# Remote-driven Mars rover with an arm, for a university contest team

**Who and why**
- A student team enters a desert rover contest. It needs one working prototype early in the season, so that its drivers can train on it.
- Volume: one a year.

**Driving**
- All wheels stay on the ground with one of them on a 200 mm rise.
- At least 0.8 m/s on the level.
- Turns on the spot on dry, hard ground while carrying the payload.
- Stays put on a 20° slope when the power is cut.

**Handling**
- Picks up 5 kg from the ground ahead and holds it 1 m out from the arm's base.
- Swings that load sideways on a 10° cross slope.
- Grips objects up to 70 mm wide.
- Types on a keyboard: 1 N over 4 mm a key, along a straight 250 mm row, with the rover standing still.

**Limits**
- 50 kg without payload (contest rule).
- 1.3 m wide at most (trailer).
- 22.2 V supply, 250 W on average, 1.5 hours a charge.
- Dry dust and sun, up to 40 °C; no rain.
- One red stop button, within reach from outside, cuts all power.

**Must carry**
- The team's 175 mm stereo camera, with a 1/4-20 thread.
- A 5 GHz antenna on a 34 mm pole, its tip at least 1.5 m above the ground.
- Two satellite antennas at least 0.9 m apart, for heading.

**Cost and service**
- At most 10,000 US dollars for parts and outside work; students assemble it.
- A drive motor can be changed between runs with hand tools.

---

## What loads the rover
My mass estimate closes at about 56.5 kg, over the limit. I size for that plus the payload: 61.5 kg, or 151 N a wheel on average. For jolts I take three times this, 453 N.

## Getting over the ground
1. **Four driven wheels, skid steering.** If the tread grips at 0.8, a turn on the spot takes at most 151 × 0.8 × 0.1525 m = 18.4 N m a wheel at the average load. A 71:1 brushed gear motor gives 20 N m, 40 at peak. Its 63 rpm on a 305 mm wheel is 1.0 m/s at 24 V. Six wheels on bogies would add 4.3 kg in motors alone, and steered wheels four more axes. Mass and budget rule out both.

2. **Brakes on the motors.** A 20° slope asks 61.5 × 9.81 × sin 20° / 4 × 0.1525 = 7.9 N m a wheel. A planetary gear can run backwards, so each motor has a spring-applied brake: 0.4 × 71 = 28 N m.

3. **One rocker a side, joined by a rear bar.** The bar swings 32° each way with its links 322 mm out, which gives each rocker 18°. A 200 mm rise under one wheel asks about 7°. A geared differential between the pivots would sit where the spine meets the axle beam, so the bar goes behind the box, on the mast post.

4. **Twin carbon tubes, 22 × 18 mm.** The jolt bends them at the pivot housing: 453 N × 363 mm / 1,154 mm³ = 142 MPa. One tube would see twice that and could turn in its clamps. The pair runs 6 mm from the wheel's middle plane, so the wheel's upright load hardly twists it.

5. **Wheels held on both sides.** A 6804 bearing in the motor sleeve takes most of the load and all side thrust. A bronze bush in an outer leg steadies the axle. The bush has a short land and the leg is bolted in slots, so this third support doesn't strain the shaft. The keyed motor shaft carries torque only.

## Holding 5 kg at arm's length
6. **Two parallelograms, moved by linear actuators.** The links are 460 and 436 mm long, and the finger tips reach about 1.2 m from the yaw axis. The wrist stays level, so its load acts over the links only. With 3.5 kg allowed for wrist and head, that is 8.5 × 9.81 × 0.83 m = 69 N m, or 610 N on the shoulder actuator's 113 mm lever. The links' own weight brings it to about 0.8 kN. The levers shrink as the arm rises, and I estimate 1.1 kN at worst, against 1.5 kN rated. A rotary shoulder joint would need over 80 N m and a brake. The budget decides for screw actuators, which also lock themselves.

7. **7075 for the forearm tubes.** With the wrist blocked, the actuator's 2,000 N peak puts 1,000 N on each tube: 1,000 × 148 × 288 / 436 = 98 N m. At the pin hole (247 mm³) that is 396 MPa. 6061 yields at about 275 MPa; 7075-T6, at about 500 MPa, holds with a 3 mm wall.

8. **Yaw through a gear pair.** Arm and payload make about 12 kg m about the yaw axis, so a 10° cross slope asks 12 × 9.81 × sin 10° = 20 N m. The 7 N m worm motor can't do that directly. An 80:17 pair gives 33 N m before losses.

## Typing in a straight line
9. **The whole arm rides on a cross rail.** Yaw, shoulder and elbow together could trace a row of keys, but all their errors would add up. A lead screw moves the arm 288 mm with one motor. Profiles, guides and blocks cost 2.9 kg, which counts against the mass limit.

10. **A solenoid opposite the claw presses the keys**, with 5 N over 8 mm.

## Wrist and claw
11. **Pitch:** 5 × 9.81 × 0.277 m = 13.6 N m, about 15 with the head, against 18 rated. Its brake holds 36 N m.

12. **Roll:** 3.5 N m holds the payload up to 71 mm off the axis.

13. **Claw:** an M6 screw drives both fingers and keeps its grip without power. Fully open, the pads stand 80 mm apart at their heels. There, 390 N on the nut gives about 73 N a pad; at 0.5 friction two pads hold 73 N, against 49 N of payload.

## Power, dust and signals
14. **Two 22.2 V, 10 Ah packs** hold 444 Wh. The stop button opens the contactor's coil circuit, which cuts all draw and drops in the five brakes.

15. **A 2 mm sheet box with filtered vents and two 80 mm fans.** A clear lid covers two openings through which packs and boards come out.

16. **A rear mast** carries the radio antenna to 1.7 m. A 16 mm carbon crossbar holds the satellite antennas 1.09 m apart.

## Making one
Nothing here pays for a mould or a die.
- Wheels, brackets and box: 5052 sheet, laser cut, bent or rolled, and welded.
- Chassis: sawn 6061 box section, welded. The rail seats on both stand plates are milled together afterwards, because welding moves them.
- Hubs, sleeves, shafts and bushes: turned. Clamps and pivot housings: milled.
- Arm side plates: 5 mm 6061, laser cut, with reamed bush seats.
- Driver housing, camera mounts, battery trays and fingers: printed in PETG.
- Treads: 6 mm rubber, bonded to the rim and backed up by two screws a block.

**Bought:** motors, actuators, bearings, guides, T-slot profiles, carbon tubes, drivers, computer, radios and cameras.

**Cables:** the CAN bus runs as one line from unit to unit, with one branch to the pitch actuator. Most arm leads are tied along the rods; those for the head cross the pitch joint on its axis, where they only twist. The claw's lead makes two loose turns round the roll bearing, which saves a slip ring.

## Assembly and service
1. Weld and coat the chassis, brackets, wheels and box.
2. Fit stubs, pivots, tubes and corner clamps.
3. Press each wheel bearing into its sleeve, then the hub into the bearing; clip it, then add motor, wheel and outer leg.
4. Fit the differential and set its links until the body is level.
5. Equip the box on the bench and screw it down.
6. Build the rail. Tighten the second guide while running the carriage along it, then add the lead screw, the turntable and the driver housing.
7. Stack the arm from the right plates to the left, then pin in the actuators.
8. Dress the mast, lay the cables, and test the stop with the wheels lifted.

To change a motor, take off the outer leg and the wheel. Its four screws are reached through holes in the hub's flange, and the hub stays in place.

## Check against the brief
- **Mass, 50 kg:** missed; about 56.5 kg estimated, still to be weighed. The rail is the first place to save. At least 6.5 kg must come off before release, and the rail can give only part of its 2.9 kg, since typing needs it: lighter drive motors of the same torque (8.6 kg together now) and thinner sheet for wheels and box must bring the rest. What they save, and what the motors add to the cost, has to be worked out part by part.
- **200 mm rise:** met; 7° of 18° used.
- **Speed:** met at the nominal 22.2 V, with 0.93 m/s. At the 19.8 V of empty packs it is 0.83 m/s, a thin margin that is still to be tested.
- **Turn on the spot:** 18.4 of 20 N m at the average load. A wheel that bears over 164 N passes its motor's rating, so the wheel loads with the arm out and the motors' heat in a turn have to be worked out; then to be tested, since grip varies.
- **Hold on 20°:** met, 28 against 7.9 N m.
- **5 kg at 1 m, and from the ground:** within all drive ratings by calculation. The pitch axis comes down to about 0.2 m, so the finger tips, 288 mm from it, reach the ground; to be tested through the arm's range.
- **10° cross slope:** the yaw drive meets it, 20 N m against 31 rated. Tipping isn't shown: the centre of mass with the load swung downhill has to be worked out against the 446 mm of half the track.
- **70 mm grip:** met, 80 mm.
- **Typing:** met for a keyboard that stands upright, with 288 mm of travel and 5 N over 8 mm; missed for one that lies flat, since the pitch joint can't point the solenoid straight down. Before release the solenoid must sit square to the claw, so that it points down when the claw points back, and forward when the claw points down; its room beside the wrist plates and its reach past the claw have to be worked out.
- **Width:** met, 1.18 m over the satellite antennas' ground planes.
- **Run time:** 444 / 250 = 1.8 h at the allowed 250 W; the 1.5 hours use 84% of a full charge. The rover's own average draw has still to be added up over a contest run.
- **Stop button:** met; it stands on the box top, 0.62 m up, and all loads are fed through its contactor.
- **Camera, antenna height and spacing:** met; a 1/4-20 screw, 1.7 m and 1.09 m.
- **Dust and heat:** to be tested. The driver housing is open below and at its vents, and the encoder boards are bare. The housing needs a floor with sealed cable ways and filter mats on its vents, with the drivers' heat worked out behind them, and the boards need varnish; the model has none of these yet.
- **Motor change:** to be tried by the team.
- **Cost:** not costed; before release, parts and outside work must be priced against the 10,000 dollars. Brushed motors, screw actuators, bought profiles and printed housings serve it.

Two more trade-offs. The legs' feet hang 105 mm above the ground. And the arm's joint ranges don't hold in every pairing, so two limit switches on the right elbow plate end the forearm's swing, and the controller keeps it off the upper arm. The model doesn't have the changes for mass and typing yet: it still has the heavier drive motors and sheet, and the solenoid opposite the claw.

design.py (build123d, millimetres) builds the pieces and their assembly, and ends with product, the parts list, where each made piece names the folder of its shop programs. Its other words: bodies: what moves as one, the first standing still; joins: how the copies of a body hold; joints: a tree, each at 0 in the pose drawn; stops: copies that meet at the end of a range; loops: pins that close a linkage; couples: gears, screws, belts and cables; rolls: how it runs on the floor; cables: drawn only; order: each copy with the way it comes from, and how far; show: about six seconds of the product at work; along: threaded on before the wire is fixed; yearly: how many are made in a year; spec: the ratings, loads, sizes and flows of such a product; drives: what moves each axis; tools: tool points with their payload. Part 1 of 6:

FILE: design.py
"""Four-wheeled student Mars rover: twin-tube rockers, a rear differential, a double-parallelogram arm on a cross rail, electronics box and radio mast.
+x is the rear and -y the left side; the origin lies on the ground under the rocker pivots."""

from collections import defaultdict, namedtuple
from contextlib import contextmanager
from math import acos, atan2, cos, degrees, hypot, radians, sin, tan

from build123d import *


X, Y, Z = Vector(1, 0, 0), Vector(0, 1, 0), Vector(0, 0, 1)
BOTH = (-1, 1)
BASE = (Align.CENTER, Align.CENTER, Align.MIN)

# ---- Fasteners and bearings
BUTTON_HEADS = {3: (5.7, 1.65, 2), 4: (7.6, 2.2, 2.5), 5: (9.5, 2.75, 3), 6: (10.5, 3.3, 4), 8: (14, 4.4, 5)}  # ISO 7380: across, high, key
CAP_HEADS = {2.5: (4.5, 2.5, 2), 3: (5.5, 3, 2.5), 4: (7, 4, 3), 5: (8.5, 5, 4), 6: (10, 6, 5), 8: (13, 8, 6)}  # ISO 4762
SUNK_HEADS = {3: (6.72, 1.86, 2), 4: (8.96, 2.48, 2.5), 6.35: (12.8, 3.2, 4)}  # ISO 10642, and the 1/4-20 camera screw
LOCK_NUTS = {3: (5.5, 2.4, 4), 4: (7, 3.2, 5), 5: (8, 4.7, 6.2), 8: (13, 6.8, 9.2), 12: (18, 10.8, 14.4)}  # flats, hexagon, high
RIVET_NUTS = {4: (6, 10, 4.5), 5: (7, 12, 5.5)}  # flush head: hole, length, thread
PITCH = {2.5: 0.45, 3: 0.5, 4: 0.7, 5: 0.8, 6: 1, 6.35: 1.27, 8: 1.25, 12: 1.75}
CLEARANCE = {2.5: 2.9, 3: 3.4, 4: 4.5, 5: 5.5, 6: 6.6, 8: 9}
SINK = {3: 6.8, 4: 9}
BEARINGS = {"6003": (17, 35, 10, 22.8), "6804": (20, 32, 7, 23.8), "F688": (8, 16, 5, 10.6), "684": (4, 9, 4, 5.6)}  # bore, outside, width, over the inner ring
BEARING_FLANGE = (18, 1.1)  # of the F688
Circlip = namedtuple("Circlip", "groove slot thickness width lug")
HUB_CLIP, PIVOT_CLIP = Circlip(19, 1.3, 1.2, 2.6, 4), Circlip(37, 1.6, 1.5, -3.4, -5.4)  # DIN 471 for a 20 shaft, DIN 472 for a 35 bore
SCREW_FLANGE = (9.4, 0.8)  # of the M4 flange button screw, ISO 7380-2
DRILL_POINT = 118
LEAD_IN, SEAT_GRIP, BUSH_GRIP = 0.5, 0.02, 0.05
EDGE_BREAK = 0.3  # on the cut edges of the box's panels and the sawn ends of box sections

# ---- Wheels, about the wheel's centre
WHEELBASE, TRACK = 830, 892
WHEEL_R, WHEEL_W = 152.5, 100
TREAD_T, TREAD_BLOCKS, TREAD_ARC = 6, 10, 34
RIM_R, RIM_T = WHEEL_R - TREAD_T, 3
RIM_HOLE, RIM_ROW, RIM_STAGGER = 28, 25, 90 / TREAD_BLOCKS
SIPE_W, SIPE_L, SIPE_SLANT, SIPE_ROWS = 5, 22, 25, (11, 39)
TREAD_RECESS, TREAD_SQUEEZE = (10, 2.5), 1  # for the screws' flanged heads
WEB_T = 3
WEB_RINGS = ((62, 6, 32), (110, 10, 36), (86, 5, 12))  # radius, count, diameter
HUB_PILOT, HUB_PCD, HUB_FLANGE, HUB_FLANGE_T, HUB_BODY, HUB_BOSS, HUB_END, HUB_SET_SCREW = 28, 46, 60, 5, 23, 20, 25, 15
Key = namedtuple("Key", "shaft size length start in_shaft in_hub")
WHEEL_KEY, YAW_KEY = Key(12, 4, 25, 6, 2.5, 1.8), Key(10, 3, 20, 9.5, 1.8, 1.4)  # DIN 6885 A
AXLE_D, AXLE_FROM, AXLE_TO = 12, 3, 124
MOTOR_FACE, MOTOR_D, MOTOR_GEARS, MOTOR_L, MOTOR_PILOT, MOTOR_PCD = -35, 56, 62, 190, 32, 44
SLEEVE_D, SLEEVE_WALL, SLEEVE_FLANGE, SLEEVE_FLANGE_T, SLEEVE_PCD = 62, 17, 86, 5, 74
SLEEVE_END = MOTOR_FACE + SLEEVE_WALL
MOTOR_BOSS, SLEEVE_LIP, LIP_BORE = 4, 2, 29
BRACKET_TOP, BRACKET_W, BRACKET_T, BRACKET_IN, BRACKET_OUT, BRACKET_SKIRT, BRACKET_LIP = 220, 100, 3, -106, 100, 60, 48
COMB_PITCH, COMB_AF, COMB_ROWS = 16, 9, ((-93, 5), (-77, 4), (-61, 5), (49, 5), (65, 4), (81, 5))
LEG_FLANGE, LEG_FLANGE_END, LEG_FOOT_R = 40, 30, 47  # the flanges run down to the motor sleeve
FORK, FORK_WALL, FORK_FOOT, FORK_BOLTS = 20, 2, -14, (BRACKET_TOP - 18, BRACKET_TOP - 38)
BUSH_D, BUSH_FLANGE, BUSH_FLANGE_T = 15, 19, 2
FORK_SHIFT, BUSH_LAND, LAND_BORE, RELIEF_BORE = 1.5, 5, 12.1, 12.8  # the fork finds its height in slots, and the axle tilts 1.5 degrees in the short land

# ---- Rockers
ROCKER_Y, TUBE_D, TUBE_BORE, TUBE_PITCH = 440, 22, 18, 26
CLAMP_L, CLAMP_W, CLAMP_H, CLAMP_GAP, CLAMP_BOLTS = 78, 72, 16, 1, (62, 59)
TUBE_Z = WHEEL_R + BRACKET_TOP + CLAMP_H + CLAMP_GAP / 2
TUBE_L = WHEELBASE + CLAMP_L - 4
PLUG_L, PLUG_HEAD, PLUG_BORE, PLUG_FLOOR = 70, 2, 12, 6
PIVOT_L, PIVOT_W, BARREL_D, BARREL_BLEND = 104, 70, 44, 8.5
PIVOT_BOLTS = [(sx * x, sy * 29) for sx in BOTH for x in (36, 46) for sy in BOTH]
PIVOT_LIP, PIVOT_LIP_BORE, PIVOT_MOUTH = 2, 31, 5  # the outer rings lie between a lip inboard and a circlip outboard
STUB_SHANK, STUB_COLLAR, STUB_THREAD, STUB_BOLTS, STUB_SIDE_BOLTS, STUB_PLAY = 70, 7, 37, (20, 51), (8, 62), 0.3
ROCKER_TIES = (PIVOT_L / 2 + 3, (WHEELBASE - CLAMP_L) / 2 - 9)

# ---- Chassis
FRAME_TOP, BEAM, BEAM_WALL, RAIL, RAIL_WALL = 440, 30, 3, 20, 2
BEAM_Z = FRAME_TOP - BEAM / 2
PIVOT_Z, BEAM_X = BEAM_Z + STUB_PLAY / 2, STUB_PLAY / 2  # the screws draw each stub against the top and front walls of the beam
BEAM_REAR = BEAM_X + BEAM / 2
PIVOT_RISE = PIVOT_Z - TUBE_Z
BEAM_HALF = ROCKER_Y - PIVOT_W / 2 - STUB_COLLAR
FRAME_REAR, TAPER = 420, 9
STAND_Y, STAND_TOP, STAND_L, STAND_W, STAND_T, STAND_BAR = 170, 528, 116, 40, 10.5, 14
PLATE_T = 6
POST_X, POST_TOP = 550, 1215

# ---- Differential
BAR_Z, BAR_SWING, BAR_PLAY, THRUST_T, POST_SLEEVE = 618, 32, 0.2, 2, (8.4, 16, 30)
BAR_X = POST_X - BEAM / 2 - THRUST_T - BAR_PLAY - BUSH_FLANGE_T - RAIL / 2
BALL_D, BALL_W, EYE_D, EYE_W, ROD_END_L, ROD_END_THREAD = 15.88, 12, 22, 9, 36, 16  # female rod end M8
BALL_SPACER = 6
LINK_X = BAR_X + RAIL / 2 + BALL_SPACER + BALL_W / 2
LINK_Y = TRACK / 2 + BRACKET_IN - PLATE_T - BALL_SPACER - BALL_W / 2
LUG_Z, LUG_W, LUG_BOLT = 128, 30, 25  # above the axle
LINK_FOOT = WHEEL_R + LUG_Z
LINK_ROD_L = BAR_Z - LINK_FOOT - 2 * (ROD_END_L - 13)
STOP_D, STOP_PIN_D, STOP_PIN_L, STOP_Y, STOP_STUB_L = 20, 16, 56, 50, 50
STOP_Z = BAR_Z - (RAIL / 2 + STOP_D / 2 + STOP_Y * sin(radians(BAR_SWING))) / cos(radians(BAR_SWING))

# ---- Rail and turntable
ARM_Y = -48
RAIL_HALF, RAIL_X, PROFILE_W, PROFILE_H, PROFILE_PORT, PROFILE_CORE = 295, 48, 20, 60, 20, 4.2  # T-slot profile of the 20 series
SLOT_W, SLOT_LIP, SLOT_UNDER, SLOT_FLOOR, SLOT_DEEP = 5, 1.8, 11.5, 5.2, 6.3
SLOT_NUT, SLOT_NUT_RIB, SLOT_NUT_END, SLOT_NUT_BALL = (11.5, 8, 3.7), (4.8, 0.8), 4, (2, 0.8)
GUIDE_Z, GUIDE_L, GUIDE_W, GUIDE_H, GUIDE_PITCH = STAND_TOP + PROFILE_H, 580, 15, 10, 40  # miniature profile rail 15
BLOCK_L, BLOCK_W, BLOCK_TOP, BLOCK_HOLES, BLOCK_Y = 42, 32, 16, (20, 25), 65
CARRIAGE_Z, CARRIAGE_HALF, CARRIAGE_NEAR, CARRIAGE_FAR = GUIDE_Z + BLOCK_TOP, 82, -83, 179
CARRIAGE_TOP = CARRIAGE_Z + PLATE_T
BUFFER_D, BUFFER_H = 20, 20
END_SWITCH_L, END_SWITCH_REACH = 38, 13  # reed switches that face magnets on the carriage's ends, and stay clear of them with the buffer squeezed
RAIL_TRAVEL = RAIL_HALF - BUFFER_H + ARM_Y + CARRIAGE_NEAR
END_HALF, END_TOP = 70, 612
SCREW_X, SCREW_Z, SCREW_D, SCREW_HALF, SCREW_LEAD, NUT_Y = 20, 580, 8, 313, 8, -56
NUT_BLOCK = (22, 20, 36)
RAIL_MOTOR_GAP, RAIL_MOTOR_LEAN, COUPLING_D, COUPLING_L, COLLAR_L = 40, 25, 18, 28, 12
Worm = namedtuple("Worm", "box end can shaft out screws")  # gear motors: the box, its end from the shaft, the motor's can
WORM = Worm((58, 40, 33), 18, (31.5, 52), 8, 25, [(x, y) for x in (13, -35) for y in (-15, 15)])
YAW_WORM = Worm((70, 44, 44), 22, (38, 55), YAW_KEY.shaft, 30, [(x, y) for x in (16, -42) for y in (-16, 16)])
WORM_FLAT, WORM_REAR = 1, 32
MODULE, GEAR_TEETH, PINION_TEETH, BACKLASH, TOOTH_W = 1.5, 80, 17, 0.1, 14
GEAR_CENTRES = MODULE * (GEAR_TEETH + PINION_TEETH) / 2
MESH = 21.5 * 360 / GEAR_TEETH
PINION_X, PINION_Y = GEAR_CENTRES * cos(radians(MESH)), GEAR_CENTRES * sin(radians(MESH))
SLEW = dict(bore=35, split=66, outside=95, width=15, inner_pcd=45, outer_pcd=83, holes=8, counterbore=(8, 4.4))  # crossed roller bearing
SHIM_T, GEAR_H, GEAR_NECK, PINION_HUB, PINION_H = 2, 26, 112, 21, 22
GEAR_Z = CARRIAGE_TOP + 3
DISC_Z, DISC_D = GEAR_Z + GEAR_H, 150
DISC_TOP = DISC_Z + PLATE_T
YAW_SWING, YAW_STOP_R, YAW_STOP_ANGLE, YAW_STOP_L = 60, 68, 72, 20
FOOT_BAR, FOOT_BAR_X = 20, 29
HOUSING = (120, 95, 189)
HOUSING_Z, HOUSING_WALL, HOUSING_BAR, HOUSING_BOLTS = 531, 2.5, (15, 20, 94), 40  # the bar's screws stand clear of the turntable, so the housing comes off from above
COVER_Y, COVER_POST, CAMERA_LEAD_X = HOUSING[1] / 2 - HOUSING_WALL, (8, 10), 58  # the far wall is a cover

# ---- Arm: side view (x, z), angles from +x toward +z
SHOULDER, UPPER_L, UPPER_ANGLE, UPPER_OFFSET = (-35, 748), 460, 118, (58, 48)
UPPER_SWING, FORE_SWING = (80, 190), (152, 272)
ELBOW_STEP, FORE_L, FORE_ANGLE, FORE_OFFSET = -35, 436, 251, (-52, 54)
PITCH_OFFSET, HEAD_RISE = (-50, -77), 37
LINK_GAP, LINK_D, LINK_WALL, BAR_H, LINK_END = 39.2, 15, 2, 25, 13
FOREARM_WALL = 3  # it bears the elbow actuator's peak force with the wrist blocked
PLUG_GRIP = 0.5  # of the rubber plugs in the rods' ends
UPPER_TIES, FORE_TIES = (140, 340), (190, 310)
CHEEK_Y, CHEEK_T, PIN_D, PIN_COLLAR, PIN_PLAY = 36, 5, 8, 12, 0.04
END_PLAY = 0.4  # on each side of a link, to the bushes' flanges and to the washers
PIN_HALF = CHEEK_Y + CHEEK_T + END_PLAY
SHOULDER_FOOT, SHOULDER_SLIDER, ELBOW_FOOT, ELBOW_SLIDER = (-138, 632), 130, 308, 148
TRACK_L, TRACK_W, TRACK_H, TRACK_GEARS, TRACK_MOTOR, TRACK_MOTOR_L, TRACK_MOTOR_Z, SLIDER_HALF = 362, 32, 36, (12, 40), 38, 75, 40, 16.2
SENSOR_AT, SENSOR = 362, (42, LINK_D, 16)
CAMERA, CAMERA_X, CAMERA_Z = (37, 175, 31), -26, 127
MOUNT_X, MOUNT_Z = (-55, 25), (45, 67)
ENCODER, ENCODER_SCREWS, ENCODER_GAP, YAW_ENCODER_GAP, BOARD_T = (28, 18), 20, 5, 22, 1.6
MAGNET_D, MAGNET_H = 6, 3
LIMIT_R, LIMIT_SWITCH = 20, (6, 20)  # reed switches at both ends of the forearm's swing
LIMIT_LEAD = 24  # a reed switch works this many degrees before its magnet is in line, so each stands as far beyond the swing
WRIST_SPACER_AT = (-52, 14)

# ---- Head and claw: x along the tool from the pitch axis, y toward the left
JOINT_D, JOINT_FACE, JOINT_PCD, JOINT_OUT_PCD = 76, 29, 56, 32  # pitch actuator
PITCH_SWING = (-12, 220)
HEAD_T, HEAD_FACE, HEAD_HALF, ROLL_MOTOR_LEAN = 5, 92, 32, 10
ROLL = dict(bore=20, split=42, outside=70, width=12, inner_pcd=28, outer_pcd=57, holes=6, counterbore=(6.5, 3.3), inner_faces=(0.5, 12.5))  # crossed roller bearing
PALM_X = HEAD_FACE + ROLL["width"] + 0.5
PALM_BLOCK, PALM_GAP, PALM_T, PALM_SPIGOT = (12, 50), 26, 3, 11.5
LOOP_R, LOOP_X, LOOP_TURNS = 47, (96, 111), 2  # of the claw's lead round the roll bearing
CLAW_MOUNT_X, CLAW_MOUNT, CLAW_MOUNT_WALL = 157, (19, 40), 4
CLAW_BUSH, CLAW_THRUST, CLAW_WASHER = (6, 8, 4), (6, 12, 4.5), (4.3, 9, 0.8)  # bore, outside, length
CLAW_SHAFT, CLAW_SHAFT_L, CLAW_FLAT, CLAW_BOSS, CLAW_HEAD, CLAW_SHANK_D = 4, 8, 0.5, (12, 2), (11, 7.5), 5.96
KNUCKLE, FINGER_TAIL, FINGER_TIP, FINGER_H = (200, 60), (-30, 16), (88, -52), 25
FINGER_TIP_H, PAD_L, PAD_T, PAD_SLANT = 12, 22, 2, 12  # the heels are set back, so that the pads stand nearly parallel on the largest load
CLAW_NUT_X, CLAW_PIN_Y, CLAW_PIN_D, CLAW_NUT = 143, 24, 6, (12, 60, 25)
CLAW_LINK_L = hypot(KNUCKLE[0] + FINGER_TAIL[0] - CLAW_NUT_X, KNUCKLE[1] + FINGER_TAIL[1] - CLAW_PIN_Y)
CLAW_OPEN, CLAW_SHUT = CLAW_NUT_X - CLAW_NUT[0] / 2 - PALM_X - PALM_BLOCK[0], 6
PRESSER_AT, PRESSER, PRESSER_STROKE, LASER_AT = (-36, -42), (16, 14, 30), 8, (-14, -58)  # both point opposite to the claw

# ---- Electronics box
BOX_FRONT, BOX_REAR, BOX_HALF, BOX_H, BOX_T = 222, 498, 292, 180, 2
DECK_FRONT, DECK_TOP = 135, FRAME_TOP + BOX_T
BOX_TOP = DECK_TOP + BOX_H
LID_REAR, LID_T, STRIP_W, LID_BAR = 425, 3, 18, 16
GASKET_T, GASKET_SQUEEZE = 2, 0.6
END_VENTS = ([(12, 152), (170, 152), (88, 22)], [(186, 160), (264, 30), (106, 30)])  # along the wall from its front corner, and up
FRONT_VENTS = ([(172, 128), (252, 128), (172, 46)], [(184, 36), (264, 118), (264, 36)])  # from the middle, and up
DISPLAY_AT, DISPLAY_BEZEL, DISPLAY_SCREWS, STOP_AT = (466, 150), (32, 109), (37, 115), (464, -203)
BATTERY, BATTERY_AT, BATTERY_PAD = (65, 165, 60), (286, 98), (55, 150, 6)
TRAY_T, TRAY_H, TRAY_PLAY, STRAP_B = 2, 16, 0.3, 40
BATTERY_LIFT = TRAY_T + BATTERY_PAD[2] * 2 / 3  # the foam pad is squeezed by a third
BATTERY_TOP = BATTERY_LIFT + BATTERY[2]
GROMMET_HOLE, GROMMET_BORE, CONNECTOR_AT = 18, 14, (-97, 100)
APRON_CUT_OUTS = ([(178, 252), (216, 246), (216, 170)], [(150, 190), (205, 120), (150, 60)])
MAT_T, END_MAT, FRONT_MAT = 3, (262, 150), (104, 106)
FAN, FAN_SCREWS, FAN_AT, FAN_RISE = 80, 71.5, 120, 62
Module = namedtuple("Module", "length width height screws")  # bought boards on their tapped feet
WHEEL_DRIVER, ARM_DRIVER = Module(90, 120, 46, (70, 100)), Module(62, 84, 20, (54, 76))
COMPUTER, CONVERTER, SWITCH = Module(90, 103, 35, (58, 86)), Module(50, 74, 30, (36, 60)), Module(46, 80, 22, (36, 68))
CONTACTOR, FUSE_BLOCK, JUNCTION = Module(44, 60, 58, (30, 48)), Module(56, 70, 34, (44, 56)), Module(70, 36, 22, (56, 24))
TELEMETRY, INERTIAL = Module(70, 40, 18, (56, 28)), Module(42, 42, 30, (30, 30))
PANORAMA, NODE, NODE_GAP = Module(44, 44, 60, (32, 32)), Module(64, 44, 0, (56, 36)), 10

NODE_BUS, NODE_SUPPLY = [(-27, s * 6) for s in BOTH], (-18, -17)  # its keyed sockets, one for each lead: bus in and out, 5 V, sensors, drivers
NODE_SENSORS, NODE_OUTPUTS = [(9.6 * k, 16) for k in range(-2, 3)], [(x, -17) for x in (-6, 10)]
ENCODER_SOCKET = (0, -5)
PLUG = (16, 8, 34)  # plug and socket together

# ---- Mast
TOP_TUBE, TOP_TUBE_FROM, TOP_TUBE_TO, MAST_BOLTS = 25, 1000, 1335, (1130, 1190)
TOP_TUBE_X = POST_X - BEAM / 2 - TOP_TUBE / 2
CROSSBAR_Z, CROSSBAR_D, GNSS_Y, GROUND_PLANE = 897, 16, 545, 86
ANTENNA_X, POLE_D, POLE_FROM, RADOME_D, RADOME_FROM, ANTENNA_TOP = 603, 34, 850, 44, 1235, 1700  # its tip
RADIO, RADIO_Z = (30, 80, 160), 865
SHELF_L, SHELF_W, SHELF_T, SHELF_Z, SHELF_BOLTS = 165, 70, 4, (660, 800), (14, 32)
LOOM_L, LOOM_Z, LOOM_TIES, LOOM_STRAP_Z = 50, (670, 995), (735, 862), 1012
LOOM_X = POST_X - BEAM / 2 - LOOM_L / 2
SERVO, SERVO_Z, SERVO_Y, SERVO_SCREWS, SERVO_BRACKET_T = (40, 20, 38), 1372, -4, (48, 10), 3
HOOD, HOOD_WALL, HOOD_CORNER = (80, 70, 70), 3, 11  # its top, and the rear corners that are cut to swing 10 clear of the antenna


# ======== Geometry that many pieces share

def frame(origin=(0, 0, 0), z=Z, x=None):
    """A place whose z axis points along z."""
    z = Vector(z)
    return Plane(origin, x_dir=x or (X - z * z.X if abs(z.X) < 0.9 else Y - z * z.Y), z_dir=z).location


def polar(radius, angle, centre=(0, 0)):
    return centre[0] + radius * cos(radians(angle)), centre[1] + radius * sin(radians(angle))


def shifted(point, by):
    return point[0] + by[0], point[1] + by[1]


def bolt_circle(pcd, count, z=0, start=0):
    return [(*polar(pcd / 2, start + 360 * k / count), z) for k in range(count)]


def corners(length, width, z=0, centre=(0, 0)):
    return [(centre[0] + sx * length / 2, centre[1] + sy * width / 2, z) for sx in BOTH for sy in BOTH]


def point(place, *xyz):
    return (place * Pos(*xyz)).position


def heading(place, way):
    return point(place, *way) - place.position


def box_half(x):
    """Half the width of the tapered box and chassis at x."""
    return BOX_HALF - (x - BOX_FRONT) * tan(radians(TAPER))


Hole = namedtuple("Hole", "at way d depth kind blind sink")


def holes(points, way, d, depth, kind="cut", blind=False, sink=0):
    """Holes that enter at the points. kind: cut with the outline, drill, recess (it ends in the drill's point), tap or ream; sink: the diameter of a countersink."""
    return [Hole(Vector(p), Vector(way), d, depth, kind, blind, sink) for p in points]


def clear(points, way, screw, depth, kind="cut"):
    return holes(points, way, CLEARANCE[screw], depth, kind)


def sunk(points, way, screw, depth):
    return holes(points, way, CLEARANCE[screw], depth, "drill", sink=SINK[screw])


def tapped(points, way, screw, depth, blind=False):
    return holes(points, way, screw, depth, "tap", blind)


def for_rivet_nuts(points, way, screw, wall):
    d = RIVET_NUTS[screw][0]
    return holes(points, way, d, wall, "drill", sink=d + 1)


def far_side(table):
    """The same holes, entered from their other end."""
    return [hole._replace(at=hole.at + hole.way * hole.depth, way=-hole.way) for hole in table]


def pilot(hole):
    """Diameter and depth, to its shoulder, of the drill that goes before a blind thread."""
    return hole.d - PITCH[hole.d], hole.depth + 3 * PITCH[hole.d]


def drill(*tables):
    """Cuts the holes into the part that is being built."""
    tools = []
    for hole in (h for table in tables for h in table):
        r = hole.d / 2
        mouth = [(hole.sink / 2, -1), (hole.sink / 2, 0), (r, hole.sink / 2 - r)] if hole.sink else [(r, 0)]
        end = [(r, hole.depth), (0, hole.depth + r / tan(radians(DRILL_POINT / 2)) * (hole.kind == "recess"))]
        if hole.blind and hole.kind == "tap":
            d, depth = pilot(hole)
            end = [(r, hole.depth), (d / 2, hole.depth), (d / 2, depth), (0, depth + d / 2 / tan(radians(DRILL_POINT / 2)))]
        section = Face(Wire.make_polygon([(a, 0, b) for a, b in [(0, mouth[0][1]), *mouth, *end]]))
        tools.append(frame(hole.at, hole.way) * Solid.revolve(section, 360, Axis.Z))
    add(tools, mode=Mode.SUBTRACT)


def outline(points, plane=Plane.XY, round_by=0):
    with BuildSketch(plane) as sketch:
        with BuildLine():
            Polyline(*points, close=True)
        make_face()
        if round_by:
            fillet(sketch.vertices(), round_by)
    return sketch.sketch


def turn(profile):
    """Revolves a half section of (diameter, z) about z."""
    revolve(outline([(d / 2, z) for d, z in profile], Plane.XZ), Axis.Z)


def folded(points, thickness, plane, inside=1):
    """The section of a bent sheet along its middle line; inside: the radius, in thicknesses."""
    with BuildSketch(plane) as sketch:
        with BuildLine():
            FilletPolyline(*points, radius=(inside + 0.5) * thickness)
        trace(line_width=thickness)
    return sketch.sketch


def square_tube(width, height, wall, start, end):
    """A length of box section along x, its ends deburred."""
    with BuildSketch(Plane.YZ.offset(start)) as sketch:
        Rectangle(width, height)
        Rectangle(width - 2 * wall, height - 2 * wall, mode=Mode.SUBTRACT)
    tube = extrude(sketch.sketch, amount=end - start)
    chamfer(tube.edges().filter_by(Plane.YZ), EDGE_BREAK)


def slab(xs, ys, zs, mode=Mode.ADD):
    """A block between the given coordinates."""
    with Locations((sum(xs) / 2, sum(ys) / 2, sum(zs) / 2)):
        Box(abs(xs[1] - xs[0]), abs(ys[1] - ys[0]), abs(zs[1] - zs[0]), mode=mode)


def rod(d, at, way, length, mode=Mode.ADD):
    with Locations(frame(at, way)):
        Cylinder(d / 2, length, align=BASE, mode=mode)


def about(half):
    return -half, half


def sleeve_profile(bore, outside, length, edge=0.3):
    return [(bore, 0), (outside - 2 * edge, 0), (outside, edge), (outside, length - edge), (outside - 2 * edge, length), (bore, length)]


def d_section(d, flat, plane):
    """A round with its flat toward the plane's x."""
    with BuildSketch(plane) as sketch:
        Circle(d / 2)
        with Locations((d / 2 - flat, 0)):
            Rectangle(d, d, align=(Align.MIN, Align.CENTER), mode=Mode.SUBTRACT)
    return sketch.sketch


def tooth_gap(teeth):
    """The gap after the involute tooth (20 degrees) that stands on +x."""
    pitch_r = MODULE * teeth / 2
    base_r, tip_r, root_r = pitch_r * cos(radians(20)), pitch_r + MODULE, pitch_r - 1.25 * MODULE
    involute = lambda r: degrees(tan(a := acos(min(base_r / r, 1))) - a)
    half_tooth = lambda r: 90 / teeth - degrees(BACKLASH / 2 / pitch_r) + involute(pitch_r) - involute(r)
    radii = (max(root_r, base_r), pitch_r + MODULE / 8, tip_r + 0.2)
    first, second = [polar(r, half_tooth(r)) for r in radii], [polar(r, 360 / teeth - half_tooth(r)) for r in radii]
    root = [polar(root_r, angle) for angle in (half_tooth(root_r), 360 / teeth - half_tooth(root_r))] if root_r < base_r else []
    with BuildSketch() as gap:
        with BuildLine():
            ThreePointArc(*first)
            Line(first[-1], second[-1])
            ThreePointArc(*second)
            Polyline(first[0], *root, second[0])
        make_face()
    return gap.sketch

# ======== Wheels

BLOCK_ANGLES = [360 * k / TREAD_BLOCKS for k in range(TREAD_BLOCKS)]


def radial(radius, angle, z):
    """Mouth and direction of a hole that points at the z axis."""
    return [(*polar(radius, angle), z)], (*polar(-1, angle), 0)


RIM_WINDOWS = [(a + s * RIM_STAGGER, s * RIM_ROW) for a in BLOCK_ANGLES for s in BOTH]
RIM_TAPS = [h for a, z in RIM_WINDOWS for h in tapped(*radial(RIM_R, a, -z), 4, RIM_T + 0.5)]


def make_wheel_rim():
    with BuildPart() as rim:
        Cylinder(RIM_R, WHEEL_W)
        Cylinder(RIM_R - RIM_T, WHEEL_W, mode=Mode.SUBTRACT)
        drill([h for a, z in RIM_WINDOWS for h in holes(*radial(RIM_R + 1, a, z), RIM_HOLE, 2 * RIM_T)], RIM_TAPS)
    return rim.part


TREAD_SCREWS = [h for s in BOTH for h in clear(*radial(WHEEL_R, s * RIM_STAGGER, -s * RIM_ROW), 4, TREAD_T + 1)]
TREAD_RECESSES = [h._replace(d=TREAD_RECESS[0], depth=TREAD_RECESS[1], kind="recess", blind=True) for h in TREAD_SCREWS]
SIPES = [(s * RIM_STAGGER, -s * z) for s in BOTH for z in SIPE_ROWS]


def make_tread_block():
    """Cut flat, drawn round the rim and bonded to it over its whole back; two flanged screws back the bond up."""
    with BuildPart() as block:
        with BuildSketch(Plane.XZ.rotated((0, 0, -TREAD_ARC / 2))):
            with Locations((RIM_R + TREAD_T / 2, 0)):
                Rectangle(TREAD_T, WHEEL_W)
        revolve(axis=Axis.Z, revolution_arc=TREAD_ARC)
        drill(TREAD_SCREWS, [h for s in BOTH for h in holes(*radial(WHEEL_R + 1, s * RIM_STAGGER, s * RIM_ROW), RIM_HOLE, 2 * TREAD_T)])
        drill(TREAD_RECESSES)
        for angle, z in SIPES:
            with BuildSketch(Plane((*polar(WHEEL_R, angle), z), (*polar(1, angle + 90), 0), (*polar(1, angle), 0))):
                SlotOverall(SIPE_L, SIPE_W, rotation=SIPE_SLANT)
            extrude(amount=-2 * TREAD_T, mode=Mode.SUBTRACT)
    return block.part


WEB_SCREWS = clear(bolt_circle(HUB_PCD, 4, WEB_T), -Z, 5, WEB_T)


def make_wheel_web():
    with BuildPart() as web:
        with BuildSketch():
            Circle(RIM_R - RIM_T)
            Circle(HUB_PILOT / 2 + 0.15, mode=Mode.SUBTRACT)
            for radius, count, d in WEB_RINGS:
                with PolarLocations(radius, count, start_angle=180 / count if d < 20 else 18):
                    Circle(d / 2, mode=Mode.SUBTRACT)
        extrude(amount=WEB_T)
        drill(WEB_SCREWS)
    return web.part


# The wheel's bearing takes side thrust both ways: its inner ring lies between the hub's shoulder and a circlip, its outer ring between the sleeve's lip and a spacer on the motor's boss.
# The keyed motor shaft floats in the hub and carries torque only.
HUB_SHOULDER = SLEEVE_END - SLEEVE_LIP
WHEEL_BEARING_Z, HUB_BACK = HUB_SHOULDER - BEARINGS["6804"][2], -WEB_T / 2 - HUB_FLANGE_T
HUB_NOSE, HUB_JOURNAL = WHEEL_BEARING_Z - 3, BEARINGS["6804"][0] + SEAT_GRIP / 2
HUB_PROFILE = [(AXLE_D, HUB_NOSE), (HUB_JOURNAL - 1, HUB_NOSE), (HUB_JOURNAL, HUB_NOSE + LEAD_IN), (HUB_JOURNAL, HUB_SHOULDER), (HUB_BODY, HUB_SHOULDER), (HUB_BODY, HUB_BACK),
               (HUB_FLANGE, HUB_BACK), (HUB_FLANGE, -WEB_T / 2), (HUB_PILOT, -WEB_T / 2), (HUB_PILOT, WEB_T), (HUB_PILOT - 2, WEB_T + 1), (HUB_BOSS, WEB_T + 1),
               (HUB_BOSS, HUB_END - 1), (HUB_BOSS - 2, HUB_END), (AXLE_D, HUB_END)]
HUB_TAPS = tapped(bolt_circle(HUB_PCD, 4, -WEB_T / 2), -Z, 5, HUB_FLANGE_T)
HUB_ACCESS = holes(bolt_circle(MOTOR_PCD, 4, -WEB_T / 2, 45), -Z, 9.5, HUB_FLANGE_T, "drill")  # the motor's screws pass, so that it is changed with the hub in place
HUB_SET = tapped([(-HUB_BOSS / 2, 0, HUB_SET_SCREW)], X, 5, HUB_BOSS / 2 - 3)  # on the stub axle


def keyway(key, start, end):
    slab((0, key.shaft / 2 + key.in_hub), about(key.size / 2), (start, end), Mode.SUBTRACT)


def make_wheel_hub():
    with BuildPart() as hub:
        turn(HUB_PROFILE)
        with BuildSketch(Plane.XY.offset(WHEEL_BEARING_Z)):
            Circle(HUB_BODY / 2)
            Circle(HUB_CLIP.groove / 2, mode=Mode.SUBTRACT)
        extrude(amount=-HUB_CLIP.slot, mode=Mode.SUBTRACT)
        keyway(WHEEL_KEY, HUB_NOSE, HUB_END)
        drill(HUB_TAPS, HUB_ACCESS, HUB_SET)
    return hub.part


AXLE_PROFILE = sleeve_profile(0, AXLE_D - 0.04, AXLE_TO - AXLE_FROM, LEAD_IN)


def make_wheel_axle():
    with BuildPart() as axle:
        turn(AXLE_PROFILE)
    return axle.part


SLEEVE_FOOT = BRACKET_IN + BRACKET_T
SLEEVE_PROFILE = [(MOTOR_D + 1, SLEEVE_FOOT), (SLEEVE_FLANGE, SLEEVE_FOOT), (SLEEVE_FLANGE, SLEEVE_FOOT + SLEEVE_FLANGE_T), (SLEEVE_D, SLEEVE_FOOT + SLEEVE_FLANGE_T),
                  (SLEEVE_D, SLEEVE_END - 1), (SLEEVE_D - 2, SLEEVE_END), (LIP_BORE, SLEEVE_END), (LIP_BORE, HUB_SHOULDER), (MOTOR_PILOT - SEAT_GRIP, HUB_SHOULDER),
                  (MOTOR_PILOT - SEAT_GRIP, MOTOR_FACE + LEAD_IN), (MOTOR_PILOT + 1, MOTOR_FACE), (MOTOR_D + 1, MOTOR_FACE)]
BEARING_SPACER_L = WHEEL_BEARING_Z - MOTOR_FACE - MOTOR_BOSS - 0.2
BEARING_SPACER_PROFILE = sleeve_profile(LIP_BORE - 1, MOTOR_PILOT - 0.2, BEARING_SPACER_L)
SLEEVE_TAPS = tapped(bolt_circle(SLEEVE_PCD, 4, SLEEVE_FOOT, 45), Z, 5, SLEEVE_FLANGE_T)
SLEEVE_SCREWS = clear(bolt_circle(MOTOR_PCD, 4, SLEEVE_END, 45), -Z, 5, SLEEVE_WALL, "drill")


def make_motor_sleeve():
    with BuildPart() as sleeve:
        turn(SLEEVE_PROFILE)
        drill(SLEEVE_TAPS, SLEEVE_SCREWS)
    return sleeve.part


CLAMP_OFFSET = ROCKER_Y - TRACK / 2
BRACKET_BOLTS = clear(corners(*CLAMP_BOLTS, BRACKET_TOP, (0, CLAMP_OFFSET)), -Z, 5, BRACKET_T)
LIP_BOLTS = clear([(0, BRACKET_OUT - BRACKET_T, z) for z in FORK_BOLTS], Y, 5, BRACKET_T)


def make_corner_bracket():
    """y points outboard."""
    side, top, lip = (BRACKET_W - BRACKET_T) / 2, BRACKET_TOP - BRACKET_T / 2, BRACKET_OUT - BRACKET_T / 2
    hem, channel_end = BRACKET_TOP - BRACKET_SKIRT, BRACKET_OUT - 3 * BRACKET_T
    with BuildPart() as bracket:
        extrude(folded([(-side, hem), (-side, top), (side, top), (side, hem)], BRACKET_T, Plane.XZ.offset(-BRACKET_IN)), amount=channel_end - BRACKET_IN, dir=Y)
        extrude(folded([(channel_end - 1, top), (lip, top), (lip, BRACKET_TOP - BRACKET_LIP)], BRACKET_T, Plane.YZ), amount=side - 2 * BRACKET_T, both=True)
        with BuildSketch(Plane.XY.offset(BRACKET_TOP)):
            for y, count in COMB_ROWS:
                with Locations((0, y)), GridLocations(COMB_PITCH, 1, count, 1):
                    RegularPolygon(COMB_AF / 2, 6, major_radius=False, rotation=30)
        extrude(amount=-BRACKET_T, mode=Mode.SUBTRACT)
        with BuildSketch(Plane.YZ):
            for row, count in enumerate((3, 2)):
                with Locations((BRACKET_IN + LEG_FLANGE + 26, BRACKET_TOP - 22 - row * COMB_PITCH)), GridLocations(COMB_PITCH, 1, count, 1):
                    RegularPolygon(COMB_AF / 2, 6, major_radius=False, rotation=30)
        extrude(amount=BRACKET_W, both=True, mode=Mode.SUBTRACT)
        with BuildSketch(Plane.XZ.offset(-BRACKET_OUT)), Locations([(0, z) for z in FORK_BOLTS]):
            SlotCenterToCenter(2 * FORK_SHIFT, CLEARANCE[5], rotation=90)
        extrude(amount=BRACKET_T, mode=Mode.SUBTRACT)
        drill(BRACKET_BOLTS)
    return bracket.part


LEG_SCREWS = clear([(x, BRACKET_IN, z) for x, z, _ in bolt_circle(SLEEVE_PCD, 4, start=45)], Y, 5, BRACKET_T)
LEG_LUG_SCREWS = clear([(s * LUG_BOLT, BRACKET_IN + BRACKET_T, LUG_Z) for s in BOTH], -Y, 6, BRACKET_T)


def make_inner_leg():
    side, web = BRACKET_W / 2 - 1.5 * BRACKET_T, BRACKET_IN + BRACKET_T / 2
    edge, flat = BRACKET_IN + LEG_FLANGE, side - 2.5 * BRACKET_T
    with BuildPart() as leg:
        extrude(folded([(-side, edge), (-side, web), (side, web), (side, edge)], BRACKET_T, Plane.XY.offset(LEG_FLANGE_END)), amount=BRACKET_TOP - 2 * BRACKET_T - LEG_FLANGE_END, dir=Z)
        with BuildSketch(Plane.XZ.offset(-BRACKET_IN)):
            Circle(LEG_FOOT_R)
            Rectangle(2 * flat, BRACKET_TOP - BRACKET_T, align=(Align.CENTER, Align.MIN))  # its top butts under the bracket for welding
            Circle(MOTOR_D / 2 + 1, mode=Mode.SUBTRACT)
        extrude(amount=-BRACKET_T)
        extrude(outline([(edge, BRACKET_TOP - BRACKET_SKIRT), (edge - LEG_FLANGE / 2, LEG_FLANGE_END), (edge, LEG_FLANGE_END)], Plane.YZ), amount=BRACKET_W, both=True, mode=Mode.SUBTRACT)
        drill(LEG_SCREWS, LEG_LUG_SCREWS)
    return leg.part


FORK_HOLES = clear([(z, 0, -FORK / 2) for z in FORK_BOLTS], Z, 5, FORK_WALL, "drill")
FORK_ACCESS = holes([(z, 0, FORK / 2) for z in FORK_BOLTS], -Z, 9, FORK_WALL, "drill")  # the heads pass, and clamp the inner wall only
FORK_SEAT = holes([(0, 0, FORK / 2)], -Z, BUSH_D, FORK, "ream")


def make_fork_leg():
    with BuildPart() as leg:
        square_tube(FORK, FORK, FORK_WALL, FORK_FOOT, BRACKET_TOP - 4)
        drill(FORK_HOLES, FORK_ACCESS, FORK_SEAT)
    return leg.part


BUSH_PROFILE = [(AXLE_D, -BUSH_FLANGE_T), (BUSH_FLANGE, -BUSH_FLANGE_T), (BUSH_FLANGE, 0), (BUSH_D + BUSH_GRIP, 0), (BUSH_D + BUSH_GRIP, FORK - LEAD_IN), (BUSH_D - 0.6, FORK), (AXLE_D + 0.6, FORK), (AXLE_D, FORK - 0.3)]
AXLE_BUSH_PROFILE = [(LAND_BORE + 0.6, -BUSH_FLANGE_T), *BUSH_PROFILE[1:6], (RELIEF_BORE, FORK), (RELIEF_BORE, BUSH_LAND - 1), (LAND_BORE, BUSH_LAND - BUSH_FLANGE_T + 0.3), (LAND_BORE, 0.3 - BUSH_FLANGE_T)]


def make_bronze_bush():
    with BuildPart() as bush:
        turn(BUSH_PROFILE)
    return bush.part


# ======== Rockers

def tube_seats(z, length):
    for s in BOTH:
        rod(TUBE_D, (-length / 2, s * TUBE_PITCH / 2, z), X, length, Mode.SUBTRACT)


CLAMP_HOLES = clear(corners(*CLAMP_BOLTS, CLAMP_GAP / 2 + CLAMP_H), -Z, 5, CLAMP_H, "drill")


def make_corner_clamp():
    """The tubes lie on z = 0."""
    with BuildPart() as clamp:
        with BuildSketch(Plane.XY.offset(CLAMP_GAP / 2)):
            RectangleRounded(CLAMP_L, CLAMP_W, 2)
        extrude(amount=CLAMP_H)
        tube_seats(0, CLAMP_L)
        drill(CLAMP_HOLES)
    return clamp.part


PIVOT_FACE = CLAMP_GAP / 2 + CLAMP_H
PIVOT_HOLES = clear([(x, y, PIVOT_FACE) for x, y in PIVOT_BOLTS], -Z, 4, CLAMP_H, "drill")
PIVOT_COUNTERBORES = holes([h.at for h in PIVOT_HOLES], -Z, 8, 4.5, "drill", True)
PIVOT_MOUTH_AT = [(0, -PIVOT_W / 2, PIVOT_RISE)]
PIVOT_BORE = holes(PIVOT_MOUTH_AT, Y, PIVOT_LIP_BORE, PIVOT_W, "drill")
PIVOT_SEAT = holes(PIVOT_MOUTH_AT, Y, BEARINGS["6003"][1] - SEAT_GRIP, PIVOT_W - PIVOT_LIP, "drill", True, BEARINGS["6003"][1] + 2 * LEAD_IN)
PIVOT_GROOVE = holes([(0, PIVOT_MOUTH - PIVOT_CLIP.slot - PIVOT_W / 2, PIVOT_RISE)], Y, PIVOT_CLIP.groove, PIVOT_CLIP.slot)
PIVOT_SET = tapped([(0, 0, PIVOT_RISE + BARREL_D / 2)], -Z, 4, 6)
PIVOT_TAPS = tapped([h.at for h in PIVOT_HOLES], -Z, 4, CLAMP_H)


def make_pivot_housing():
    """-y points outboard."""
    with BuildPart() as housing:
        with BuildSketch(Plane.XZ) as section:
            with Locations((0, CLAMP_GAP / 2)):
                Rectangle(PIVOT_L, CLAMP_H, align=(Align.CENTER, Align.MIN))
                Rectangle(BARREL_D, PIVOT_RISE - CLAMP_GAP / 2, align=(Align.CENTER, Align.MIN))
            with Locations((0, PIVOT_RISE)):
                Circle(BARREL_D / 2)
            fillet([v for v in section.vertices() if abs(abs(v.X) - BARREL_D / 2) < 0.01 and abs(v.Y - PIVOT_FACE) < 0.01], BARREL_BLEND)
            with Locations((0, PIVOT_RISE)):
                Circle(PIVOT_LIP_BORE / 2, mode=Mode.SUBTRACT)
        extrude(amount=PIVOT_W / 2, both=True)
        tube_seats(0, PIVOT_L)
        drill(PIVOT_HOLES, PIVOT_SEAT)
        drill(PIVOT_COUNTERBORES, PIVOT_GROOVE, PIVOT_SET)
    return housing.part


def make_pivot_clamp():
    with BuildPart() as clamp:
        with BuildSketch(Plane.XY.offset(CLAMP_GAP / 2)):
            RectangleRounded(PIVOT_L, PIVOT_W, 2)
        extrude(amount=CLAMP_H)
        tube_seats(0, PIVOT_L)
        drill(PIVOT_TAPS)
    return clamp.part


PIVOT_SPAN = PIVOT_W - PIVOT_LIP - PIVOT_MOUTH - 2 * BEARINGS["6003"][2]
INNER_SPACER_PROFILE, OUTER_SPACER_PROFILE = sleeve_profile(17.25, 22, PIVOT_SPAN), sleeve_profile(30, 34.9, PIVOT_SPAN)
BALL_SPACER_PROFILE, BAR_SLEEVE_D, IN_BAR = sleeve_profile(8.2, 11, BALL_SPACER), 14, RAIL - RAIL_WALL
BAR_SLEEVE_PROFILE = sleeve_profile(8.2, BAR_SLEEVE_D, IN_BAR)[:-1] + [(11, IN_BAR), (11, IN_BAR + BALL_SPACER), (8.2, IN_BAR + BALL_SPACER)]
PLUG_PROFILE = [(0, -PLUG_HEAD), (TUBE_D - 0.4, -PLUG_HEAD), (TUBE_D - 0.4, 0), (TUBE_BORE - 0.2, 0), (TUBE_BORE - 0.2, PLUG_L - 1), (TUBE_BORE - 2, PLUG_L), (PLUG_BORE, PLUG_L), (PLUG_BORE, PLUG_FLOOR),
                (0, PLUG_FLOOR - PLUG_BORE / 2 / tan(radians(DRILL_POINT / 2)))]


def make_turned(profile, table=()):
    """Spacers, plugs, collars and pins."""
    with BuildPart() as piece:
        turn(profile)
        if table:
            drill(table)
    return piece.part


def end_taps(length, screw, depth):
    return tapped([(0, 0, 0)], Z, screw, depth, True) + tapped([(0, 0, length)], -Z, screw, depth, True)


STUB_SHOULDER, STUB_WASHER = STUB_COLLAR + PIVOT_LIP, STUB_COLLAR + PIVOT_W - PIVOT_MOUTH
STUB_JOURNAL_END = STUB_WASHER - 1
STUB_TIP = STUB_JOURNAL_END + STUB_THREAD
STUB_D = BEAM - 2 * BEAM_WALL - STUB_PLAY
STUB_PROFILE = [(0, -STUB_SHANK), (STUB_D - 2, -STUB_SHANK), (STUB_D, 1 - STUB_SHANK), (STUB_D, 0), (22, 0), (22, STUB_SHOULDER), (17, STUB_SHOULDER), (17, STUB_JOURNAL_END - LEAD_IN),
                (16, STUB_JOURNAL_END), (12, STUB_JOURNAL_END), (12, STUB_TIP - 1), (10, STUB_TIP), (0, STUB_TIP)]
STUB_TAPS = (tapped([(STUB_D / 2, 0, -z) for z in STUB_BOLTS], -X, 6, STUB_D)
             + tapped([(0, STUB_D / 2, -z) for z in STUB_SIDE_BOLTS], -Y, 6, STUB_D))


def make_pivot_stub():
    with BuildPart() as stub:
        turn(STUB_PROFILE)
        drill(STUB_TAPS)
    return stub.part


# ======== Chassis and differential: each member lies along its own x

DECK_SPINE_X, DECK_APRON_X, DECK_REAR_Y = (170,), 160, 200
BEAM_HOLES = (clear([(s * (BEAM_HALF - d), STUB_PLAY / 2, BEAM / 2) for s in BOTH for d in STUB_BOLTS], -Z, 6, BEAM_WALL, "drill")
              + clear([(s * (BEAM_HALF - d), BEAM / 2, STUB_PLAY / 2) for s in BOTH for d in STUB_SIDE_BOLTS], -Y, 6, BEAM_WALL, "drill"))
SPINE_ENDS = (BEAM_REAR, POST_X + BEAM / 2)
SPINE_NUTS = for_rivet_nuts([(x, 0, BEAM / 2) for x in DECK_SPINE_X], -Z, 4, BEAM_WALL)
STAND_POST_ENDS = (FRAME_TOP, STAND_TOP - STAND_T)
STAND_VENT = holes([(FRAME_TOP + 40, 0, BEAM / 2)], -Z, 4, BEAM_WALL, "drill")
POST_ENDS = (FRAME_TOP, POST_TOP)  # the post's z points to the rear
POST_PIN = holes([(BAR_Z, 0, BEAM / 2)], -Z, POST_SLEEVE[1] + 0.25, BEAM_WALL, "drill") + holes([(BAR_Z, 0, -BEAM / 2)], Z, 8.2, BEAM_WALL, "drill")
POST_DRAIN = holes([(FRAME_TOP + 8, 0, BEAM / 2)], -Z, 4, BEAM_WALL, "drill")
POST_CROSSBAR = holes([(CROSSBAR_Z, BEAM / 2, 0)], -Y, CROSSBAR_D + 0.25, BEAM, "drill")
POST_NUTS = (for_rivet_nuts([(z + up, 0, BEAM / 2) for z in SHELF_Z for up in SHELF_BOLTS], -Z, 5, BEAM_WALL)
             + [h for s in BOTH for h in for_rivet_nuts([(z, 0, s * BEAM / 2) for z in MAST_BOLTS], -s * Z, 5, BEAM_WALL)])
STOP_STUB_ENDS = (BEAM / 2, BEAM / 2 + STOP_STUB_L)
STOP_SEAT = holes([(STOP_Y, 0, BEAM / 2)], -Z, STOP_PIN_D, BEAM, "drill")


def make_member(ends, *tables):
    """Axle beam, spine, posts and stop stubs, all of one box section."""
    with BuildPart() as member:
        square_tube(BEAM, BEAM, BEAM_WALL, *ends)
        drill(*tables)
    return member.part


def make_stop_pin():
    with BuildPart() as pin:
        Cylinder(STOP_PIN_D / 2, STOP_PIN_L, align=BASE)
    return pin.part


def side_rail_y(x):
    return box_half(x) - 8


SIDE_RAIL_L = (FRAME_REAR - BEAM_REAR) / cos(radians(TAPER))
SIDE_RAIL_NUTS = [h for s in BOTH for h in for_rivet_nuts([((DECK_APRON_X - BEAM_REAR) / cos(radians(TAPER)), 0, s * RAIL / 2)], -s * Z, 4, RAIL_WALL)]  # one piece for both sides; the lower hole drains it
REAR_MEMBER_X = FRAME_REAR - RAIL
REAR_MEMBER_END = side_rail_y(REAR_MEMBER_X) - RAIL / 2 / cos(radians(TAPER))
REAR_MEMBER_NUTS = [h for s in BOTH for h in for_rivet_nuts([(DECK_REAR_Y, 0, s * RAIL / 2)], -s * Z, 4, RAIL_WALL)]


def make_side_rail():
    with BuildPart() as rail:
        square_tube(RAIL, RAIL, RAIL_WALL, -RAIL, SIDE_RAIL_L + RAIL)
        split(bisect_by=Plane((0, 0, 0), z_dir=(*polar(1, -TAPER), 0)))
        split(bisect_by=Plane((SIDE_RAIL_L, 0, 0), z_dir=(*polar(-1, -TAPER), 0)))
        drill(SIDE_RAIL_NUTS)
    return rail.part

def make_rear_member():
    with BuildPart() as member:
        square_tube(RAIL, RAIL, RAIL_WALL, BEAM / 2, REAR_MEMBER_END + RAIL)
        split(bisect_by=Plane((REAR_MEMBER_END, 0, 0), z_dir=(*polar(-1, TAPER), 0)))
        drill(REAR_MEMBER_NUTS)
    return member.part


STAND_SCREWS = clear(corners(2 * RAIL_X, STAND_W / 2), Z, 5, STAND_T, "drill")
STAND_SHOULDER = RAIL_X - PROFILE_W / 2


def make_stand_plate():
    """The seats and shoulders for the rail beams are milled in both plates at once, after they are welded to the posts."""
    with BuildPart() as plate:
        Box(STAND_L, STAND_W, STAND_BAR, align=BASE)
        for s in BOTH:
            slab((s * STAND_SHOULDER, s * STAND_L), about(STAND_W), (STAND_T, STAND_BAR), Mode.SUBTRACT)
        drill(STAND_SCREWS)
    return plate.part


BAR_HALF = LINK_Y + 14
BAR_SEAT = holes([(0, 0, RAIL / 2)], -Z, BUSH_D, RAIL, "ream")
BAR_BOLTS = [h for z, way, d in ((RAIL / 2, -Z, BAR_SLEEVE_D + 0.25), (-RAIL / 2, Z, 8.2)) for h in holes([(s * LINK_Y, 0, z) for s in BOTH], way, d, RAIL_WALL, "drill")]


def make_differential_bar():
    with BuildPart() as bar:
        square_tube(RAIL, RAIL, RAIL_WALL, -BAR_HALF, BAR_HALF)
        drill(BAR_SEAT, BAR_BOLTS)
    return bar.part


DIFF_JOURNAL = RAIL + BUSH_FLANGE_T + 2 * BAR_PLAY
DIFF_PIN_PROFILE = [(0, 0), (AXLE_D - 0.65, 0), (AXLE_D - 0.05, LEAD_IN), (AXLE_D - 0.05, DIFF_JOURNAL), (20, DIFF_JOURNAL), (20, DIFF_JOURNAL + 4.5), (19, DIFF_JOURNAL + 5), (0, DIFF_JOURNAL + 5)]
DIFF_PIN_TAP = tapped([(0, 0, 0)], Z, 8, 17, True)
LUG_REACH = LINK_X - WHEELBASE / 2
LUG_HOLES = tapped([(s * LUG_BOLT, 0, 0) for s in BOTH], Z, 6, PLATE_T) + holes([(LUG_REACH, 0, 0)], Z, 8.2, PLATE_T, "drill")


def make_link_lug():
    with BuildPart() as lug:
        with BuildSketch():
            with Locations(((LUG_REACH - LUG_BOLT) / 2, 0)):
                SlotCenterToCenter(LUG_REACH + LUG_BOLT, LUG_W)
        extrude(amount=PLATE_T)
        drill(LUG_HOLES)
    return lug.part


# ======== Rail and turntable

GUIDE_HOLES_AT = [GUIDE_PITCH * k for k in range(-7, 8)]
PROFILE_END_TAPS = [h for s in BOTH for h in tapped([(s * RAIL_HALF, 0, t * PROFILE_PORT) for t in BOTH], -s * X, 5, 12)]


# The end plate lies in the side view: its y is the height above the ground.
RAIL_MOTOR = Pos(SCREW_X, SCREW_Z) * Rot(0, 0, 90 + RAIL_MOTOR_LEAN)
RAIL_MOTOR_AT = [p for p in (point(RAIL_MOTOR, x, y, 0) for x, y in WORM.screws) if p.X < RAIL_X - PROFILE_W / 2 - 4]
END_SCREWS = clear([(s * RAIL_X, STAND_TOP + PROFILE_H / 2 + t * PROFILE_PORT, 0) for s in BOTH for t in BOTH], Z, 5, PLATE_T)
END_MOTOR_SCREWS = clear(RAIL_MOTOR_AT, Z, 4, PLATE_T)
END_SEAT = holes([(SCREW_X, SCREW_Z, 0)], Z, BEARINGS["F688"][1] - SEAT_GRIP / 2, PLATE_T, "ream")
END_BUFFER, END_SWITCH = tapped([(-22, CARRIAGE_Z - 2, 0)], Z, 6, PLATE_T), tapped([(0, CARRIAGE_Z - 2, 0)], Z, 8, PLATE_T)


def make_rail_end_plate():
    with BuildPart() as plate:
        extrude(outline([(-END_HALF, STAND_TOP - 6), (END_HALF, STAND_TOP - 6), (END_HALF, END_TOP), (-END_HALF, END_TOP)], round_by=5), amount=PLATE_T)
        drill(END_SCREWS, END_MOTOR_SCREWS, END_SEAT, END_BUFFER, END_SWITCH)
    return plate.part


def collar_profile(length):
    """Its nose bears on a bearing's inner ring only."""
    return [(SCREW_D, 0), (10.4, 0), (10.4, 1), (COUPLING_D, 1), (COUPLING_D, length - LEAD_IN), (COUPLING_D - 1, length), (SCREW_D, length)]


COUPLING_PROFILE, COLLAR_PROFILE = collar_profile(COUPLING_L), collar_profile(COLLAR_L)
COUPLING_SETS = tapped([(COUPLING_D / 2, 0, z) for z in (6.5, 22)], -X, 5, COUPLING_D / 2 - 2)
COLLAR_SET = COUPLING_SETS[:1]


NUT_DROP = CARRIAGE_Z - SCREW_Z
NUT_BLOCK_BORE = holes([(0, -NUT_BLOCK[1] / 2, 0)], Y, 10.4, NUT_BLOCK[1], "drill")
NUT_BLOCK_TAPS = tapped([(0, -NUT_BLOCK[1] / 2, s * 8) for s in BOTH], Y, 3, 8, True)
NUT_BLOCK_TOP = tapped([(s * 6, 0, NUT_DROP) for s in BOTH], -Z, 4, 8, True)


def make_nut_block():
    with BuildPart() as block:
        slab(about(NUT_BLOCK[0] / 2), about(NUT_BLOCK[1] / 2), (NUT_DROP - NUT_BLOCK[2], NUT_DROP))
        drill(NUT_BLOCK_BORE, NUT_BLOCK_TAPS, NUT_BLOCK_TOP)
    return block.part


YAW_MOTOR, SLEW_CLOCK = Pos(PINION_X, PINION_Y) * Rot(0, 0, -90), 180 / SLEW["holes"]
BLOCKS_AT = [(sx * RAIL_X, sy * BLOCK_Y) for sx in BOTH for sy in BOTH]
CARRIAGE_BLOCK_SCREWS = sunk([p for at in BLOCKS_AT for p in corners(*BLOCK_HOLES[::-1], PLATE_T, at)], -Z, 3, PLATE_T)
CARRIAGE_MOTOR_SCREWS = sunk([point(YAW_MOTOR, x, y, PLATE_T) for x, y in YAW_WORM.screws], -Z, 4, PLATE_T)
